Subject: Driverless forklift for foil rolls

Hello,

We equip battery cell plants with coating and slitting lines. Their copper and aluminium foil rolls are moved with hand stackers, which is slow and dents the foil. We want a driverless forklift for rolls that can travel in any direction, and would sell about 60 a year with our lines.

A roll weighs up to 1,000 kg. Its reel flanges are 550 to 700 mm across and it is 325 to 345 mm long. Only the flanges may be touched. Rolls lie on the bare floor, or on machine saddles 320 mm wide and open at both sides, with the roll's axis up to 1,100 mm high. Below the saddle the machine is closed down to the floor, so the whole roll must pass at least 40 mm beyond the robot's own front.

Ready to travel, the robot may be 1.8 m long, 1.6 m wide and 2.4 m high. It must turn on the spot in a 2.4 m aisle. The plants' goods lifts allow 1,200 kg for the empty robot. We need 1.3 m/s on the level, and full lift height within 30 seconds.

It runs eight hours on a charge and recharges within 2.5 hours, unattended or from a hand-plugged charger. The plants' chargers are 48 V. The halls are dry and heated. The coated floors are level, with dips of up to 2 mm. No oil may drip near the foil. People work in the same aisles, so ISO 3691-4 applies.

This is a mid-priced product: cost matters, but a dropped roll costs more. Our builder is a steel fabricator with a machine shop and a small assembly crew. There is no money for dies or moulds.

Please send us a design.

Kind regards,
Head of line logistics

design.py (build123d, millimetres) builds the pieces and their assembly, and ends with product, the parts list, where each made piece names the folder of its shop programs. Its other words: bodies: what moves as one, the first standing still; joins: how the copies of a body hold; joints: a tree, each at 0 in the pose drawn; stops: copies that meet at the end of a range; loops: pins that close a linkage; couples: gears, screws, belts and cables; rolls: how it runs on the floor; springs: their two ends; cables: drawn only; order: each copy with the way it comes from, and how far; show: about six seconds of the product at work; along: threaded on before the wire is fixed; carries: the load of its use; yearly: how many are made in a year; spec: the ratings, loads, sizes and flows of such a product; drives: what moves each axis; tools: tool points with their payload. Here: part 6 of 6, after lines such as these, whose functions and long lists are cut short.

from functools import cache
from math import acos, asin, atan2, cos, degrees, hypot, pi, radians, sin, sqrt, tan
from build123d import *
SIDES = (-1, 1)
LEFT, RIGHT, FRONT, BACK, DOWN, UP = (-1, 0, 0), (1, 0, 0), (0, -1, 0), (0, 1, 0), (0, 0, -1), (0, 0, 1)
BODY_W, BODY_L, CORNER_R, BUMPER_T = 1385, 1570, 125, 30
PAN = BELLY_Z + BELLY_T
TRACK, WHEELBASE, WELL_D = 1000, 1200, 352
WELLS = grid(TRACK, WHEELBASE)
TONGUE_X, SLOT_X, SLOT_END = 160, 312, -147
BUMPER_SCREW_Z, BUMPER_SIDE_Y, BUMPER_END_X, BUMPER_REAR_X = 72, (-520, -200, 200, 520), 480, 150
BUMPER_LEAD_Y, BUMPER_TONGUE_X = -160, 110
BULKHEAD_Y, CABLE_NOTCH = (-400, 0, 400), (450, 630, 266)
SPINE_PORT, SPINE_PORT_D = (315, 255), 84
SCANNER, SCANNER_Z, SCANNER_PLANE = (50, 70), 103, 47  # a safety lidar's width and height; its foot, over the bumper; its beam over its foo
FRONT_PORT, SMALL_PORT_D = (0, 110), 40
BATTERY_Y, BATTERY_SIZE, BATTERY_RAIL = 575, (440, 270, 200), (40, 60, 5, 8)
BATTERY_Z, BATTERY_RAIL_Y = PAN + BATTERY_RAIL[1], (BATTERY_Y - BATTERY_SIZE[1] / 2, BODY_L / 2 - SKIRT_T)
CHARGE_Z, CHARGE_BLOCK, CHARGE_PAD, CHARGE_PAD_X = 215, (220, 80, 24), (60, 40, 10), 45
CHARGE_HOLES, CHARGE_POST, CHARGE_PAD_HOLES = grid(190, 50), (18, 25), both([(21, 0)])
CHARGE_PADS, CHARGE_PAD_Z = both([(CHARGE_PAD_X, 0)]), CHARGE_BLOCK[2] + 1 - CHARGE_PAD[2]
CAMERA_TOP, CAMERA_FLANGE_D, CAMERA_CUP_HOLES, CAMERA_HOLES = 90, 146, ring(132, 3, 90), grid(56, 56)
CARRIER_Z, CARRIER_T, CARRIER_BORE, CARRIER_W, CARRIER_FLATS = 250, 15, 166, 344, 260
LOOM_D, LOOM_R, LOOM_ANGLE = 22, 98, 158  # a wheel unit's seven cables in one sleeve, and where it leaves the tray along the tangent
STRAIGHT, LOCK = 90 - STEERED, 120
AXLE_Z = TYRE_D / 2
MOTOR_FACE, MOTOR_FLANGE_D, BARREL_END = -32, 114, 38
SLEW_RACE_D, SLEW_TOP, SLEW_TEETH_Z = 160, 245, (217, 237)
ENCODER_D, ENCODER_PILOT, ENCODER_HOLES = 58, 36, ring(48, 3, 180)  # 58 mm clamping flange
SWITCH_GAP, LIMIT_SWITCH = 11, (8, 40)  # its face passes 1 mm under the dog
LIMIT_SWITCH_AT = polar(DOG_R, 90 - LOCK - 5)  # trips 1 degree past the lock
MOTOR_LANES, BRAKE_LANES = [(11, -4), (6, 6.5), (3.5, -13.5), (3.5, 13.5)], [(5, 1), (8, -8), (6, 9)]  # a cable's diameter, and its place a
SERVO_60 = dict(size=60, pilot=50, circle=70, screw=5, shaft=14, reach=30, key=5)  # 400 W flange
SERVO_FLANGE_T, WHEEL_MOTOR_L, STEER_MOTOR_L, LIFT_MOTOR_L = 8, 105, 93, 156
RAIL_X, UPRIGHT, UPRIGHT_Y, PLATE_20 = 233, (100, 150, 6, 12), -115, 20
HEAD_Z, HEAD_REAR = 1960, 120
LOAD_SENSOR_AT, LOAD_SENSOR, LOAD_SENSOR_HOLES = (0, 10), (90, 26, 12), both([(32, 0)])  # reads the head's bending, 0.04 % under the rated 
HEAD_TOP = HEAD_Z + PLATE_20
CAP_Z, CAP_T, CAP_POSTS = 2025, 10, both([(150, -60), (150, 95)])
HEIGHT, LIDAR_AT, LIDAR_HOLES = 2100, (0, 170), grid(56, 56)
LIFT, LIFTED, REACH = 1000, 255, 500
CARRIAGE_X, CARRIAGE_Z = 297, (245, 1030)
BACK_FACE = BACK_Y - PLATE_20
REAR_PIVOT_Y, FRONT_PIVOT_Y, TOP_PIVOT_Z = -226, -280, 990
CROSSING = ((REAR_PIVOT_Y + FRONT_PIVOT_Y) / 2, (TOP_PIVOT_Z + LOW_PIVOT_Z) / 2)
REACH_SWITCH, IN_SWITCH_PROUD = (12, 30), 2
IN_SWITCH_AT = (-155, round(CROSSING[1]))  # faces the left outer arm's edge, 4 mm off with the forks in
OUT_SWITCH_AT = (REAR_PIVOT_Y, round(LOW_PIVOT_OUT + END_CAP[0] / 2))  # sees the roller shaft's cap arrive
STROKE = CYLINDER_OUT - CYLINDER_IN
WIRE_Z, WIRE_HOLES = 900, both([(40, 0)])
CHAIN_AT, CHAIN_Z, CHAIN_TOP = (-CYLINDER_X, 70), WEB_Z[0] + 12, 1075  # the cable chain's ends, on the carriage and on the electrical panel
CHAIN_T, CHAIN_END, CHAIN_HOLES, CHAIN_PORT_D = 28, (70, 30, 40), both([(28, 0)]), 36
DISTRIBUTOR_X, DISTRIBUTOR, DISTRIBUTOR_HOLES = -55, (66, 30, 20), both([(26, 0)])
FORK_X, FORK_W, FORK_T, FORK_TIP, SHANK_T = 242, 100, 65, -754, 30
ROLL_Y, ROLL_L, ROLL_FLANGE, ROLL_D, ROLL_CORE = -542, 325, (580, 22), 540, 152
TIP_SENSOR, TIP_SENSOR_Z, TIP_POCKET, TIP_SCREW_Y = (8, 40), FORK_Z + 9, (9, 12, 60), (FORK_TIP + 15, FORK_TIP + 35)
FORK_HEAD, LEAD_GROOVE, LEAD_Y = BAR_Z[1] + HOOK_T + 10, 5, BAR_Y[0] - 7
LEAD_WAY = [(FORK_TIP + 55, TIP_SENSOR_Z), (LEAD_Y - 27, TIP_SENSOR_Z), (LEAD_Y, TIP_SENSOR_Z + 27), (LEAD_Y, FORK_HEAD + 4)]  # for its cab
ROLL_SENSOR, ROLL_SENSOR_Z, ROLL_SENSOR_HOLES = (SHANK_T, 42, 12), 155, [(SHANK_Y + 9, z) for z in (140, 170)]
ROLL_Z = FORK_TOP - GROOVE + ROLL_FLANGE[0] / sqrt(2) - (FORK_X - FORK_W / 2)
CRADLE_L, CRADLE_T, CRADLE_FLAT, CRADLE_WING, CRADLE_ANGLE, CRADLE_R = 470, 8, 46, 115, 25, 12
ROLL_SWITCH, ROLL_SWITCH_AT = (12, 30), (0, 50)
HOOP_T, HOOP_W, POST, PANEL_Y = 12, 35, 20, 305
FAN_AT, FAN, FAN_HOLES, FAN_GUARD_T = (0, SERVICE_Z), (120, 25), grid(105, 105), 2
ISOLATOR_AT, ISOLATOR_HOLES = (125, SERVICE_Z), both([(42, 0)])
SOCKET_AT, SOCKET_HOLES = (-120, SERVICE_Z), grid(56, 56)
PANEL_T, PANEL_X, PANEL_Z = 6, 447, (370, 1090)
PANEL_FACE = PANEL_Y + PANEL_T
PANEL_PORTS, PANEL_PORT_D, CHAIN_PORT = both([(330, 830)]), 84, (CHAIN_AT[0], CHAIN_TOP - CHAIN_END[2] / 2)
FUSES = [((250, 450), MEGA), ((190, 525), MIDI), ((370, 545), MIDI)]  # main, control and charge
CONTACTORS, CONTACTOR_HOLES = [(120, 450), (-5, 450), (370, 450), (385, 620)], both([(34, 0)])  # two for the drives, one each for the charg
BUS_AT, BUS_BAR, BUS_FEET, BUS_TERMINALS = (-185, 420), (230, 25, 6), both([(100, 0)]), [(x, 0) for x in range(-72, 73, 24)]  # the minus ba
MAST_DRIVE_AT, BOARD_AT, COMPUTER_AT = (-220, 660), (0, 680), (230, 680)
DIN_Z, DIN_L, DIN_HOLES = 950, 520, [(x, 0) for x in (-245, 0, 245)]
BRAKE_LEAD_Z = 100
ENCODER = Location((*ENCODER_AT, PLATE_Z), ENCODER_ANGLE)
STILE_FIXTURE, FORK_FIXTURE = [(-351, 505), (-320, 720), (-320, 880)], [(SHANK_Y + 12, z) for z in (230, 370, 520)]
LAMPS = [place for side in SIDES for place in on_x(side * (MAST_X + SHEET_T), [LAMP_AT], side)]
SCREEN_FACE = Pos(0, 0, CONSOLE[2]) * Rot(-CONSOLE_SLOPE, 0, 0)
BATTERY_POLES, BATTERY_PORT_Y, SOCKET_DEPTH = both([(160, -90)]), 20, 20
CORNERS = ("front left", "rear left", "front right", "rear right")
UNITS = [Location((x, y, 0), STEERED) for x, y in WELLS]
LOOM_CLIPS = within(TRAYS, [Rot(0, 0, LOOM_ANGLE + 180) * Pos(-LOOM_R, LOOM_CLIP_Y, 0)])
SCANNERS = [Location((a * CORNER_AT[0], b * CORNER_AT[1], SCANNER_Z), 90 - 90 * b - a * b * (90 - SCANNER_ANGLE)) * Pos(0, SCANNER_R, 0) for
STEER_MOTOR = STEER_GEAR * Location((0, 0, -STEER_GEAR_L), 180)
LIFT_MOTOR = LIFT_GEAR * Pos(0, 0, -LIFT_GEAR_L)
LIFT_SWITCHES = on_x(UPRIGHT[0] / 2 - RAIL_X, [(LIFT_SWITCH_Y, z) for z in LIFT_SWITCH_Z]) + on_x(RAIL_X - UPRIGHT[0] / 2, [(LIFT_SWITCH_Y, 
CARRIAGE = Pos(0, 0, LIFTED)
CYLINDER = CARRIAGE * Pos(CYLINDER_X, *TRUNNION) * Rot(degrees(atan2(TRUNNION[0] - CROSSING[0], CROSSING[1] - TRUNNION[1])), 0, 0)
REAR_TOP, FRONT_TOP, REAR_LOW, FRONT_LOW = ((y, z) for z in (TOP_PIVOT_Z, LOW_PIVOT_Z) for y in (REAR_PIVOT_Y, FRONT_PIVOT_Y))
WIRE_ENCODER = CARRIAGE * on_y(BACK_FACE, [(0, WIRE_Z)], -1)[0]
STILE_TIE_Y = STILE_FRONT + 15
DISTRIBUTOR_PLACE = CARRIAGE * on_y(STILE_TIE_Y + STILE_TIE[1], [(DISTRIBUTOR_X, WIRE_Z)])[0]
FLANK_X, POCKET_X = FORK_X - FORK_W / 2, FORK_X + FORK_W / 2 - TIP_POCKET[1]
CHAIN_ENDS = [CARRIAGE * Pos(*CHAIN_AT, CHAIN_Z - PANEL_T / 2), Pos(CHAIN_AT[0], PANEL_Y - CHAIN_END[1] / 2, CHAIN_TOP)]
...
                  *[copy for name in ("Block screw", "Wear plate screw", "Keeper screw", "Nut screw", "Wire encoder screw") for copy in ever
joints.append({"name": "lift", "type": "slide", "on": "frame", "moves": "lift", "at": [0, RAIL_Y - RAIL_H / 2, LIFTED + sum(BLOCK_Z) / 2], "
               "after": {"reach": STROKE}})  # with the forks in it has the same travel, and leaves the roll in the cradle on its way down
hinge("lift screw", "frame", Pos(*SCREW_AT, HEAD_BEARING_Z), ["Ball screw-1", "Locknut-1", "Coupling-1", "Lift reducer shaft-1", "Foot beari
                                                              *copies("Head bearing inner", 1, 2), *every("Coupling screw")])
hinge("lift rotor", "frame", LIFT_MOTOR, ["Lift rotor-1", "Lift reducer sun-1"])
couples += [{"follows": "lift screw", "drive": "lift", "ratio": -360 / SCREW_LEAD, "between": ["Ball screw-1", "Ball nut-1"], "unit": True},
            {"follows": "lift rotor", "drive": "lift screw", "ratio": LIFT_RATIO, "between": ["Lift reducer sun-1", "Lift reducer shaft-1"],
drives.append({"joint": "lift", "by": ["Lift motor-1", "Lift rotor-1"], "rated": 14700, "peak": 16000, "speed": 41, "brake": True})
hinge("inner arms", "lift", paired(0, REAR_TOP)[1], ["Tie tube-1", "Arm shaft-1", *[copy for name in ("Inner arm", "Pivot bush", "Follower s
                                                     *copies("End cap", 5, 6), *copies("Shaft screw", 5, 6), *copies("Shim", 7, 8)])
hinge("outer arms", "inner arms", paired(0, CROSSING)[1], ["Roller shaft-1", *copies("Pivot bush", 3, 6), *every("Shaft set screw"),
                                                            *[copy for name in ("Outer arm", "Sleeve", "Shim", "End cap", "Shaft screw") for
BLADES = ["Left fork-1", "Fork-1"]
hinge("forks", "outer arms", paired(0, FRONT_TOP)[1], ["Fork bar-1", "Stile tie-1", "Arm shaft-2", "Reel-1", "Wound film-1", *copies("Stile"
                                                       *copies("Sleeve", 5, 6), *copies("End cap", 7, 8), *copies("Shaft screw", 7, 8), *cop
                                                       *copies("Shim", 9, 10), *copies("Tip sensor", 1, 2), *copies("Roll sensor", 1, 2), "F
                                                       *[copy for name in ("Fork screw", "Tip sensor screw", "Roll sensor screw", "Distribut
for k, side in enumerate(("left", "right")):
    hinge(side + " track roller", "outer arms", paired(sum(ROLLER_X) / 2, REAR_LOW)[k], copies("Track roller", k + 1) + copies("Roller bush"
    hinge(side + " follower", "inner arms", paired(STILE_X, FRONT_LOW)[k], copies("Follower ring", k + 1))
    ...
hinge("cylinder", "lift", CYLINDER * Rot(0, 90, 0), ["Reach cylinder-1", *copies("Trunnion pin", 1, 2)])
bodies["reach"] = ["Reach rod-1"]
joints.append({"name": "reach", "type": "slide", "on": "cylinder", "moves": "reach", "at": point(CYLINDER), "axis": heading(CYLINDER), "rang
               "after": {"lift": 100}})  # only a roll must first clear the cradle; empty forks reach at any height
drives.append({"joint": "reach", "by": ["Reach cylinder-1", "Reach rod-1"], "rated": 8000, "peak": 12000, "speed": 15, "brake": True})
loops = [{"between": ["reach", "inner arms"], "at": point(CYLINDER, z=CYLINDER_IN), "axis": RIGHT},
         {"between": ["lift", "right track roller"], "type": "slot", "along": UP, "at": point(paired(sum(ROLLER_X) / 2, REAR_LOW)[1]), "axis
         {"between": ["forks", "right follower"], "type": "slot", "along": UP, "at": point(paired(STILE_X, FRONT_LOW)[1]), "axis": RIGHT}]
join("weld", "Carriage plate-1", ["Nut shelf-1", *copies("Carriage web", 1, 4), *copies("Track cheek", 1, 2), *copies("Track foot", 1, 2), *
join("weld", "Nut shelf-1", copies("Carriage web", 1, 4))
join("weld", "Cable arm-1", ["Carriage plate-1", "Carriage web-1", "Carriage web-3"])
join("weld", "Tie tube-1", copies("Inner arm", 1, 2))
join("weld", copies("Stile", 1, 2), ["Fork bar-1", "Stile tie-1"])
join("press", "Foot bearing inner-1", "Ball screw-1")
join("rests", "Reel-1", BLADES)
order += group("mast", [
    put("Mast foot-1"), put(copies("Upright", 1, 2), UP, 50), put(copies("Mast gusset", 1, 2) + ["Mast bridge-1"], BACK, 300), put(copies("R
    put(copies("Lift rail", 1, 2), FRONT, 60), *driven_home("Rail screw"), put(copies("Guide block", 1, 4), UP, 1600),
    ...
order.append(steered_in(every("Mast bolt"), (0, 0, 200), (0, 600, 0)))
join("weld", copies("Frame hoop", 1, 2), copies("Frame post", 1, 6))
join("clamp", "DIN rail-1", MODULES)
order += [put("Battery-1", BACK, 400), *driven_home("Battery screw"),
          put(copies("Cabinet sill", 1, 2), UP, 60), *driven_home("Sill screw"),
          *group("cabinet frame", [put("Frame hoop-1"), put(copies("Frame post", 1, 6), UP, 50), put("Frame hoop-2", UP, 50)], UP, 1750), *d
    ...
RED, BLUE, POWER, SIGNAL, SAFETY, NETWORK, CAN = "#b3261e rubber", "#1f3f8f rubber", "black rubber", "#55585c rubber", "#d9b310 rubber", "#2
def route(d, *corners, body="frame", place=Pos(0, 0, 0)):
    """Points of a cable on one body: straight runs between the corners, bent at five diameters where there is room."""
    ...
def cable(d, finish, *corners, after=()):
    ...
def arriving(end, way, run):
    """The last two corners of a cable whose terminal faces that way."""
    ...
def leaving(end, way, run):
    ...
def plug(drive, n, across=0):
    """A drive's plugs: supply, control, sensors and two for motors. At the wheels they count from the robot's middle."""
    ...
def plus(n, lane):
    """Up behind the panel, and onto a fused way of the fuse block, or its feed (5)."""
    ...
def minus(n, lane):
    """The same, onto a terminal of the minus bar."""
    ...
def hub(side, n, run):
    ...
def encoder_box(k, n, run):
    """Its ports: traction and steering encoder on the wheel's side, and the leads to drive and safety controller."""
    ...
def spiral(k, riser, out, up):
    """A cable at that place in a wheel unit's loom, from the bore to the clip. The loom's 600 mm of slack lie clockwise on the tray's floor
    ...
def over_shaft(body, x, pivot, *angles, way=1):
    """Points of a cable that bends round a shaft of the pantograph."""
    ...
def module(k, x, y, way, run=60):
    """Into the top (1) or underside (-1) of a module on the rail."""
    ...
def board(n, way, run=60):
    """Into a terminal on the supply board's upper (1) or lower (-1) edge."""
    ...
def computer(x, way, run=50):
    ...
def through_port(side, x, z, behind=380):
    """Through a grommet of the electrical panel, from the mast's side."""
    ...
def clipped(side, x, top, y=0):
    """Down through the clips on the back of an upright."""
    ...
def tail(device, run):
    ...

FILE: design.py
# Rails
#   48 V, 120 A, 200 A peak: battery, 200 A fuse, isolator, two contactors in series, fuse block and minus bar on 35 mm2; from there a 60 A fuse and 10 mm2 to each of five two-axis drives.
#   48 V, 50 A charging on 16 mm2, through an 80 A fuse to the battery's charge port. A contactor keeps the pads dead until docked. Another keeps the socket dead until the charger
#     feeds its pilot contacts, which also make the safety controller hold all drives off.
#   24 V, 20 A: converter, fed behind the isolator through a 30 A fuse on 4 mm2, to the supply board and its fused outputs. No pole lies on the chassis.
# Motion bus: one CAN line from the vehicle controller through drive 5 and the front left, rear left, rear right and front right drives, terminated at both ends (5 mm).
# Drives 1 to 4, one at each wheel unit: traction motor (4 x 2.5 mm2, 11 mm) and its brake (5 mm), steer motor with encoder (8 mm) and two limit switches (3.5 mm), all through
#   the slewing ring's bore. The traction and steering encoders (6 mm) come the same way to an encoder box, which feeds the drive (6 mm) and the safety controller (7 mm).
# Drive 5, on the panel: lift motor (4 x 2.5 mm2, 11 mm), its brake and encoder (7 mm); reach cylinder with brake and encoder (9 mm).
# Safety controller, each on a cable of its own: the four encoder boxes (wheel speeds and steering angles), draw-wire encoder (5 mm), two reach switches, and the lift's
#   bottom, top and travel-height switches (3.5 mm); three stop buttons, start button, brake release switch, pendant socket, charging pilot, load sensor, roll switch, tongue edge,
#   and tip and roll sensors by way of the fork distributor; bumpers, safety lidars and the decks' stop buttons by way of the two hubs.
#   Its outputs hold the contactors' coils and each drive's safe torque off (7 mm, with 24 V for logic and brakes). It passes reach and switches on to the vehicle controller.
#   It stops lift and reach at their end switches, when a lidar's field is entered, over 1,100 kg on the forks, and when they land on something on the way down.
#   The front lidars' fields run along both sides of the forks and of a roll on the floor, and meet 300 mm ahead of it.
#   Unless reach switch and draw wire agree that the forks are in, and the height switch that they are low, travel is held to 0.1 m/s and 0.3 m/s2. It watches this on the wheels'
#   own encoders, and at 0.15 m/s drops the drives and the brakes. A roll raised at full reach would tip the robot at 1.2 m/s2 kept up, or in a dead stop from 0.38 m/s.
#   The key switch opens the wheel brakes for pushing; a dead robot takes the 24 V for this through the pendant socket.
# Ethernet switch: navigation lidar and floor camera (both powered through it), hubs, safety controller, radio and vehicle controller.
# Vehicle controller: motion bus, screen, speaker, the battery's CAN, the pads' contactor, and the supply board's switch for the lamps. The fan runs from the supply board.
cables = []
CONVERTER, GUARD, SWITCH, RADIO = range(4)
NOTCH_Z, RISER_Y = CABLE_NOTCH[2] + 31, BATTERY_RAIL_Y[0] - 12  # looms cross the bulkheads at this height, and rise in front of the battery
TRACTION_SOCKET = (MOTOR_FACE + 21 - WHEEL_MOTOR_L, AXLE_Z + 52)

for k, corner in enumerate(CORNERS):
    side, end = (1 if v > 0 else -1 for v in WELLS[k])
    socket = point(STEER_MOTOR, 0, SERVO_60["size"] / 2 + 6, 34 - STEER_MOTOR_L)
    traction, switches = ([leaving((x, *TRACTION_SOCKET), UP, GROOVE_Z - TRACTION_SOCKET[1]) for _, x in MOTOR_LANES[:2]],
                          [[*leaving((way * LIMIT_SWITCH_AT[0], LIMIT_SWITCH_AT[1], CARRIER_Z - SWITCH_GAP - LIMIT_SWITCH[1]), DOWN, 22), (x, -112, GROOVE_Z)] for way, (_, x) in zip(SIDES, MOTOR_LANES[2:])])
    to_drive = lambda n, across: arriving(plug(k, n, across), UP, 50)
    for (d, lane), row, finish, (out, up), onward, corners in (
            (MOTOR_LANES[0], -1, POWER, (-4.5, -3), to_drive(4, 4), traction[0]),
            (MOTOR_LANES[1], -1, SIGNAL, (-3, 5.5), encoder_box(k, 0, 200), traction[1]),
            (MOTOR_LANES[2], -1, "#c4c6c9 rubber", (-8, 4), to_drive(2, -7), switches[0]),
            (MOTOR_LANES[3], -1, "#c4c6c9 rubber", (9, 1.5), to_drive(2, -1), switches[1]),
            (BRAKE_LANES[0], 1, POWER, (2, 8), to_drive(4, -6), [(0, BRAKE_LEAD_Z, AXLE_Z + 42), (0, BRAKE_LEAD_Z, 145), (1, BRAKE_LEAD_Z + 14, GROOVE_Z)]),
            (BRAKE_LANES[1], 1, POWER, (5, -4.5), to_drive(3, -4), [*leaving(socket, UP, 60), (-35, 160, 175), (-8, 120, GROOVE_Z)]),
            (BRAKE_LANES[2], 1, SIGNAL, (4, 2.5), encoder_box(k, 1, 200), [*leaving(point(ENCODER, 0, ENCODER_D / 2, -40), heading(ENCODER, 0, 1, 0), 50), (9, 118, GROOVE_Z)])):
        in_unit = route(d, *corners, (lane, -5 * row, GROOVE_Z), (lane, -5 * row, SLEW_TOP - 8), body=corner + " steering", place=UNITS[k])
        free = [point(LOOM_CLIPS[k], -out, run, LOOM_D / 2 + 7 + up) for run in (50, 85)]  # from the clip to the bulkhead it takes the springs' travel
        cable(d, finish, *free, *onward, after=in_unit + spiral(k, in_unit[-1][1], out, up))
    cable(6, SIGNAL, *encoder_box(k, 2, 200)[::-1], *arriving(plug(k, 3, 6), UP, 38))
    y, z, onward = SPINE_PORT[0] - 4 + 6 * end, SPINE_PORT[1] - 29, module(GUARD, 8 * k - 68, 88, -1, 80)
    forward = [(side * 585, -40, NOTCH_Z - 5), (side * 585, 60, NOTCH_Z - 5), (side * 400, 260, z)] if end < 0 else [(side * 420, 265, z)]
    cable(7, SAFETY, *encoder_box(k, 3, 215 if end < 0 else 149)[::-1], *forward, *[(side * x, y, z) for x in (355, 260)], *[(onward[0][0], RISER_Y, level) for level in (z, 720)], *onward)

    # From the drive through the spine wall's grommet
    for d, finish, n, across, y, z, onward in ((8, RED, 0, -5, -6, 24, plus(1 + k, RISER_Y - 10)), (8, BLUE, 0, 5, 6, 24, minus(1 + k, RISER_Y - 33)),
                                               (7, SAFETY, 1, 0, 0, 10, module(GUARD, 12 * k - 36, 88, -1, 80))):
        start = plug(k, n, across)
        y, z = (start[1] + y, SPINE_PORT[1] + z - 2) if end > 0 else (SPINE_PORT[0] - 14 + y, SPINE_PORT[1] + z - 14)
        level = NOTCH_Z + across
        forward = [] if end > 0 else [(side * (490 + 20 * n + across), -40, level), (side * (490 + 20 * n + across), 100, level), (side * 400, y, z)]
        rise = (onward[0][0], onward[0][1], z) if n == 0 else (onward[0][0], RISER_Y, z)
        cable(d, finish, *leaving(start, UP, (level if end < 0 else z) - start[2]), *forward, (side * 270, y, z), rise, *[(*rise[:2], 720)] * n, *onward)

# Motion bus
can = lambda drive, way, run: arriving(plug(drive, 1, 8 * way), UP, run)
CAN_Y, CAN_Z = SPINE_PORT[0] + 24, SPINE_PORT[1] + 4
cable(5, CAN, *computer(-55, 1, 30)[::-1], (100, 370, 790), *can(4, 1, 50))
cable(5, CAN, *can(4, -1, 40)[::-1], (-260, 380, 760), (-270, 380, CAN_Z - 20), (-290, SPINE_PORT[0], CAN_Z - 20), (-370, SPINE_PORT[0], CAN_Z - 20), (-400, 280, CAN_Z),
      (-470, 60, NOTCH_Z - 12), *can(0, -1, NOTCH_Z - 251))
for side, front, rear in ((-1, 0, 1), (1, 2, 3)):
    cable(5, CAN, *can(front, 1, 70)[::-1], (side * 475, 0, NOTCH_Z + 12), *can(rear, 1, 70))
cable(5, CAN, *can(1, -1, 20)[::-1], *[(x, CAN_Y, CAN_Z) for x in (-360, 360)], *can(3, -1, 20))

# Hubs
for k, side in enumerate(SIDES):
    across_spine = lambda y, z: [(side * 560, 60, NOTCH_Z - 15), (side * 400, y, z + 10), (side * 350, y, z), (side * 260, y, z)]
    for n, end in enumerate(SIDES):  # from each lidar along the skirt, outside the wheel unit's sweep, and up to the bulkhead's notch
        bay = [(side * (TRACK / 2 + x), end * (WHEELBASE / 2 + y), z) for x, y, z in ((161, 80, 75), (179, 25, 75), (179, -184, 75), (179, -184, 240), (105, -184, NOTCH_Z - 10), (95, -240, NOTCH_Z - 10))]
        cable(6, NETWORK, *leaving(point(SCANNERS[2 * k + n], 0, -19, 0), DOWN, SCANNER_Z - 75), *bay, *[(side * 595, -40, NOTCH_Z - 10)] * n, *hub(side, 5 - n, NOTCH_Z - PAN - 45))
    cable(5, SAFETY, *leaving((side * BODY_W / 2, BUMPER_LEAD_Y, BUMPER_SCREW_Z), (-side, 0, 0), 50), (side * 620, BUMPER_LEAD_Y, 150), *hub(side, 2, 73))
    cable(6, SAFETY, *tail(DECK_STOPS[k], 90), *hub(side, 1, 110))
    for d, finish, n, y, onward in ((6, NETWORK, 0, -6, module(SWITCH, 12 * side, 60, -1, 100)), (5, POWER, 3, 6, board(4 - k, -1, 90))):
        y, z = SPINE_PORT[0] + y - 22, SPINE_PORT[1] - 16
        cable(d, finish, *hub(side, n, NOTCH_Z - PAN - 45)[::-1], *across_spine(y, z), (onward[0][0], RISER_Y, z + 10), (onward[0][0], RISER_Y, 560), *onward)
cable(4, SIGNAL, *leaving(point(CRADLE, *ROLL_SWITCH_AT, CRADLE_T + 6 - ROLL_SWITCH[1]), DOWN, 44), *[(x, y, FRONT_PORT[1]) for x, y in ((0, -300), (0, SLOT_END + 40), (45, -50))],
      (45, RISER_Y, FRONT_PORT[1]), (45, RISER_Y, 720), *module(GUARD, 38, 50, -1, 70))
cable(5, SAFETY, *leaving((0, -BODY_L / 2, BUMPER_SCREW_Z), BACK, 60), *[(x, y, FRONT_PORT[1]) for x, y in ((8, -640), (8, SLOT_END + 40), (55, -50), (55, RISER_Y))],
      (55, RISER_Y, 720), *module(GUARD, 50, 50, -1, 70))

# Main circuit
BATTERY_TOP = BATTERY_Z + BATTERY_SIZE[2]
MINUS, PLUS = ((x, BATTERY_Y + y, BATTERY_TOP - SOCKET_DEPTH) for x, y in BATTERY_POLES)
fuse = lambda k, way, run: arriving((FUSES[k][0][0] + FUSES[k][1][2] * way, PANEL_FACE + 44, FUSES[k][0][1]), BACK, run)
contactor = lambda k, way, run: arriving((CONTACTORS[k][0] + 14 * way, PANEL_FACE + 74, CONTACTORS[k][1]), BACK, run)
coil = lambda k, run: arriving((CONTACTORS[k][0], PANEL_FACE + 30, CONTACTORS[k][1] + 27), UP, run)
isolator = lambda way, run: arriving((ISOLATOR_AT[0] + 18 * way, DOOR_IN - 88, ISOLATOR_AT[1]), FRONT, run)
cable(12, RED, *leaving(PLUS, UP, FUSES[0][0][1] - PLUS[2]), *fuse(0, -1, 70))
cable(12, RED, *fuse(0, 1, 105)[::-1], *isolator(1, 200))
cable(12, RED, *isolator(-1, 200)[::-1], *contactor(0, 1, 80))
cable(12, RED, *contactor(0, -1, 60)[::-1], *contactor(1, 1, 60))
cable(12, RED, *contactor(1, -1, 60)[::-1], *plus(5, 445))
cable(12, BLUE, *leaving(MINUS, UP, BUS_AT[1] - MINUS[2]), *minus(6, 440))
charge_port = lambda x, run: arriving((x, BATTERY_Y + BATTERY_PORT_Y, BATTERY_TOP - SOCKET_DEPTH), UP, run)
for k, (side, finish, start) in enumerate(((1, RED, plus(0, 400)), (-1, BLUE, minus(5, 430)))):
    over = plug(4, 0, 5 * side)
    cable(8, finish, *start[::-1], (over[0], 410, over[2] + 55), *arriving(over, UP, 55))
    cable(4, SAFETY, *coil(k, 50)[::-1], (-70, 380, 600), *module(GUARD, 24 + 12 * k, 70, -1))
cable(5, RED, *contactor(0, 1, 30)[::-1], *fuse(1, -1, 45))
cable(5, RED, *fuse(1, 1, 100)[::-1], (-100, 450, 760), *module(CONVERTER, -15, 90, -1, 80))
cable(5, BLUE, *minus(0, 440)[::-1], *module(CONVERTER, -30, 90, -1, 80))
cable(5, CAN, *charge_port(4, 274)[::-1], *computer(40, -1))

# Charging
pad = lambda side: [*leaving(point(CHARGER, -side * CHARGE_PAD_X, 6, CHARGE_PAD_Z - CHARGE_POST[1] - 5), UP, 66), (side * CHARGE_PAD_X, 650, 383)]  # between battery and hoop
hand_socket = lambda x, z, run: leaving((SOCKET_AT[0] + x, DOOR_IN - 55, SOCKET_AT[1] + z), FRONT, run)
cable(9, RED, *pad(1), (250, 590, 400), (290, 520, 420), *contactor(2, 1, 65))
cable(9, RED, *contactor(2, -1, 45)[::-1], *fuse(2, -1, 75))
cable(9, RED, *hand_socket(11, 0, 200), (330, 520, 900), *contactor(3, 1, 80))
cable(9, RED, *contactor(3, -1, 70)[::-1], *fuse(2, -1, 110))
cable(9, RED, *fuse(2, 1, 200)[::-1], (280, 610, 450), *charge_port(20, 134))
cable(9, BLUE, *pad(-1), *charge_port(-22, 96))
cable(9, BLUE, *hand_socket(-11, 0, 60), *charge_port(-10, 154))
cable(4, SIGNAL, *coil(2, 25)[::-1], (300, PANEL_FACE + 28, 505), *computer(70, -1, 40))
cable(4, SAFETY, *hand_socket(4, 15, 170), (390, 450, 760), *coil(3, 60))
cable(4, SAFETY, *hand_socket(-4, 15, 170), *module(GUARD, -35, 88, 1, 61))

# Panel
cable(8, POWER, *module(CONVERTER, 25, 30, -1, 50)[::-1], *board(5, 1, 50))
for n, onward in ((4, module(GUARD, 30, 30, -1, 50)), (2, module(SWITCH, -15, 25, -1, 40)), (1, module(RADIO, -10, 25, -1, 40)), (0, computer(-70, 1, 40))):
    cable(5, POWER, *board(n, 1, 67 if n == 0 else 50)[::-1], *onward)
cable(4, SIGNAL, *board(0, -1, 65)[::-1], *computer(-60, -1, 40))
cable(7, SAFETY, *leaving(plug(4, 1), UP, 60), *module(GUARD, -30, 40, -1, 50))
cable(6, NETWORK, *module(GUARD, 35, 25, 1, 57)[::-1], *module(SWITCH, -15, 25, 1, 40))
cable(6, NETWORK, *module(RADIO, -10, 25, 1, 50)[::-1], *module(SWITCH, 15, 25, 1, 40))
cable(6, NETWORK, *computer(-40, 1, 50)[::-1], *module(SWITCH, 15, 50, -1, 50))

# Covers
for k, side in enumerate(SIDES):
    cable(6, SAFETY, *tail(SIDE_STOPS[k], 70), (side * 300, 400, DIN_Z + 130), *module(GUARD, 12 * side, 60 + 10 * k, 1, 80))
    cable(4, POWER, *tail(LID_DEVICES[3 + k], 40), (side * 200, 470, DIN_Z + 110), *module(RADIO, 10 * side, 60, 1, 52))
    cable(5, POWER, *leaving(point(LAMPS[k]), (-side, 0, 0), 40), *clipped(side, 3.5, 1590), *through_port(side, 10 * side, 20, 400), (side * 200, 460, 580), *board(1 + k, -1, 60))
for device, x in zip(LID_DEVICES, (20, -20, 0)):
    cable(6, SAFETY, *tail(device, 45), *module(GUARD, x, 85, 1, 46))
cable(6, SAFETY, *tail(DOOR_DEVICES[0], 120), *module(GUARD, 20, 88, -1, 100))
cable(4, SIGNAL, *tail(DOOR_DEVICES[1], 120), *computer(0, 1))
cable(4, POWER, *leaving((FAN_AT[0], DOOR_IN - 12, FAN_AT[1] - 60), DOWN, 60), (0, 480, 570), *board(5, -1, 65))
SCREEN_BACK = CONSOLE_PLACE * SCREEN_FACE
cable(7, SIGNAL, *leaving(point(SCREEN_BACK, 20, 0, -30), DOWN, 150), (COMPUTER_AT[0], 450, 810), *computer(30, 1, 60))
cable(5, POWER, *leaving(point(SCREEN_BACK, -20, 0, -30), DOWN, 150), (0, 470, 800), *board(3, 1, 70))

# Mast
cable(6, NETWORK, *leaving((0, 35, CAMERA_TOP + 27), BACK, 380), (60, RISER_Y, 600), *module(SWITCH, 0, 65, -1, 100))
cable(7, NETWORK, *leaving((*LIDAR_AT, CAP_Z + CAP_T), DOWN, 50), (RAIL_X, LIDAR_AT[1], HEAD_TOP), *clipped(1, -2.7, 1860), *through_port(1, -10, 0), (150, 400, 820), *module(SWITCH, 15, 72, -1, 55))
for d, finish, lane in ((11, POWER, -5), (7, SIGNAL, 6)):
    cable(d, finish, *leaving(point(LIFT_MOTOR, lane, 52, 21 - LIFT_MOTOR_L), BACK, 100 + lane), (-110, 160 + lane, 180), (-125, 170 + lane, 300), (-300, 190 + lane, 760),
          *through_port(-1, lane - 10, -10, 410), (plug(4, 4, -lane)[0], 410 + lane, 812), *arriving(plug(4, 4, -lane), UP, 70))
cable(4, SAFETY, *leaving((-LOAD_SENSOR[0] / 2, LOAD_SENSOR_AT[1], HEAD_TOP + 6), LEFT, 75), (-200, 140, HEAD_TOP + 6), (-RAIL_X, 140, HEAD_Z - 30), *clipped(-1, -2.4, 1860, 2.6),
      *through_port(-1, 0, 8, 440), *module(GUARD, -38, 60, -1, 60))
for k, place in enumerate(LIFT_SWITCHES[:2]):
    cable(3.5, SAFETY, *leaving(point(place, 20, 0, 20), BACK, 250 - 120 * k), *clipped(-1, -2.7, 1850, -2.2) * k, *through_port(-1, 18, 10 * k, 360), *module(GUARD, 6 * k - 68, 30, -1, 60))
cable(3.5, SAFETY, *leaving(point(LIFT_SWITCHES[2], -20, 0, 20), BACK, 200), *through_port(1, -22, 10, 360), *module(GUARD, 62, 30, -1, 60))

# Forks: the sensors' leads meet in the distributor, whose cable follows the arms from shaft to shaft
TRUNK_X, TIE_HOLE = -70, STILE_FIXTURE[1]

for side in SIDES:
    bed = side * (FORK_X + FORK_W / 2 - LEAD_GROOVE / 2)
    for lane, corners in ((2, [(side * (POCKET_X + 8), FORK_TIP + 1 + TIP_SENSOR[1], TIP_SENSOR_Z), *[(bed, *spot) for spot in LEAD_WAY[:3]], (bed, LEAD_Y, TIE_HOLE[1])]),
                          (-2, [(side * (FLANK_X - 7), LEAD_Y, z) for z in (ROLL_SENSOR_Z + ROLL_SENSOR[1] / 2, 680)])):
        goal = point(DISTRIBUTOR_PLACE, -side * (10 + 2 * lane), -DISTRIBUTOR[1] / 2, DISTRIBUTOR[2] / 2)
        cables.append({"d": 3.5, "finish": SIGNAL, "through": route(
            3.5, *corners, *[(side * x, TIE_HOLE[0], TIE_HOLE[1] + lane) for x in (165, 70)], *arriving((*goal[:2], goal[2] - LIFTED), DOWN, 70), body="forks", place=CARRIAGE)})
along_arms = [["forks", point(DISTRIBUTOR_PLACE, DISTRIBUTOR_X - TRUNK_X, DISTRIBUTOR[1] / 2, DISTRIBUTOR[2] / 2), UP], *over_shaft("forks", TRUNK_X, FRONT_TOP, 180, 90, way=-1),
              *over_shaft("outer arms", TRUNK_X, FRONT_TOP, 0, way=-1), ["outer arms", point(CARRIAGE, TRUNK_X, FRONT_PIVOT_Y, 810), DOWN], *over_shaft("outer arms", TRUNK_X, CROSSING, 180),
              *over_shaft("inner arms", TRUNK_X, CROSSING, 300, 360), ["inner arms", point(CARRIAGE, TRUNK_X, BACK_FACE - 11, 745), UP]]

# Each cable to the carriage ends in a plug on both ends of the cable chain
for d, finish, (x, y), before, corners, onward in (
        (9, POWER, (9, 0), route(9, (-30, -72, -120), (-50, -72, -120), body="cylinder", place=CYLINDER), [(CHAIN_AT[0] + 9, CHAIN_AT[1], CHAIN_Z + 30)], arriving(plug(4, 3), UP, 60)),
        (5, SAFETY, (0, 0), [], [*[(x, BACK_FACE - 20, WIRE_Z) for x in (-30, CHAIN_AT[0])], (CHAIN_AT[0], BACK_FACE - 8, 720), (*CHAIN_AT, 720)], module(GUARD, -48, 60, 1, 55)),
        (3.5, SAFETY, (-6, 0), [], [*[(IN_SWITCH_AT[0], y, IN_SWITCH_AT[1]) for y in (BACK_FACE - IN_SWITCH_PROUD + REACH_SWITCH[1], CHAIN_AT[1])],
                                    (CHAIN_AT[0] - 6, CHAIN_AT[1], IN_SWITCH_AT[1])], module(GUARD, -58, 60, 1, 55)),
        (3.5, SAFETY, (-11, 0), [], [*leaving((PLATE_20 - CARRIAGE_X - REACH_SWITCH[1], *OUT_SWITCH_AT), LEFT, 14), (-CARRIAGE_X - 8, -246, 700),
                                     (-173, -246, 700), (-173, CHAIN_AT[1], 700), (CHAIN_AT[0] - 11, CHAIN_AT[1], 700)], module(GUARD, -66, 60, 1, 55)),
        (7, SAFETY, (0, 9), along_arms, [(TRUNK_X, BACK_FACE - 11, 880), (TRUNK_X, BACK_FACE - 11, 942), (TRUNK_X, 0, 942), (CHAIN_AT[0], CHAIN_AT[1] + 9, 880)], module(GUARD, -38, 60, 1, 64))):
    end = (CHAIN_AT[0] + x, CHAIN_AT[1] + y, CHAIN_Z - PANEL_T / 2)
    cables.append({"d": d, "finish": finish, "through": before + route(d, *corners, end, body="lift", place=CARRIAGE)})
    cable(d, finish, *leaving((CHAIN_PORT[0] + x, PANEL_Y, CHAIN_PORT[1] + y), BACK, 95 if finish != SAFETY else 30),
          *[(-260, 400, CHAIN_PORT[1]), (-260, 380, 860)] * (finish != SAFETY), *onward)
# Harnessed cable chain 50 x 28, radius 110, 880 long: it hangs in a U down the electrical panel, and its bight rises by half the lift. Drawn as one strand
cables.append({"d": CHAIN_T, "finish": "black plastic", "through": [[body, point(place, z=-CHAIN_END[2] - drop), way] for body, place, drop, way in (
    ("lift", CHAIN_ENDS[0], 0, DOWN), ("lift", CHAIN_ENDS[0], 15, DOWN), ("frame", CHAIN_ENDS[1], 15, UP), ("frame", CHAIN_ENDS[1], 0, UP))]})
cables.append({"d": 1, "finish": "steel", "through": [["lift", point(WIRE_ENCODER, z=68), FRONT], ["forks", point(CARRIAGE, 0, STILE_TIE_Y, WIRE_Z), FRONT]]})  # draw wire

product = {
    "name": "Roll transport robot: omnidirectional reach forklift for 1,000 kg",
    "yearly": 60,
    "pieces": pieces, "bodies": bodies, "joins": joins, "joints": joints, "stops": stops, "springs": springs, "loops": loops,
    "couples": couples, "drives": drives, "cables": cables, "order": order,
    "rolls": {"along": heading(UNITS[0], 1, 0, 0), "wheels": [[corner + " wheel", f"Tyre-{k + 1}"] for k, corner in enumerate(CORNERS)]},
    "tools": [{"on": "Fork bar-1", "at": [0, ROLL_Y, LIFTED + ROLL_Z], "payload_kg": 1000}],
    "carries": [{"on": seats, "newtons": 9810} for seats in (BLADES, copies("Cradle liner", 1, 2))],  # the one roll, on the forks or in the cradle
    "show": [{"move": {"roll": 600}, "seconds": 1.2},
             {"move": {**{corner + " steering": STRAIGHT for corner in CORNERS}, "lift": 620}, "seconds": 1.5},
             {"move": {"reach": STROKE}, "seconds": 1.2},
             {"move": {"lift": round(ROLL_FLANGE[0] / 2 - ROLL_Z) - LIFTED}, "seconds": 1.5},
             {"move": {"lift": 100}, "seconds": 0.7},
             {"move": {"reach": 0, **{corner + " steering": 0 for corner in CORNERS}}, "seconds": 1}],
    "spec": {"size": [BODY_L + 2 * BUMPER_T, BODY_W + 2 * BUMPER_T, HEIGHT], "grams": 1200000, "volts": 48, "watts": 600, "run_hours": 8},  # watts: the mean over a shift
}
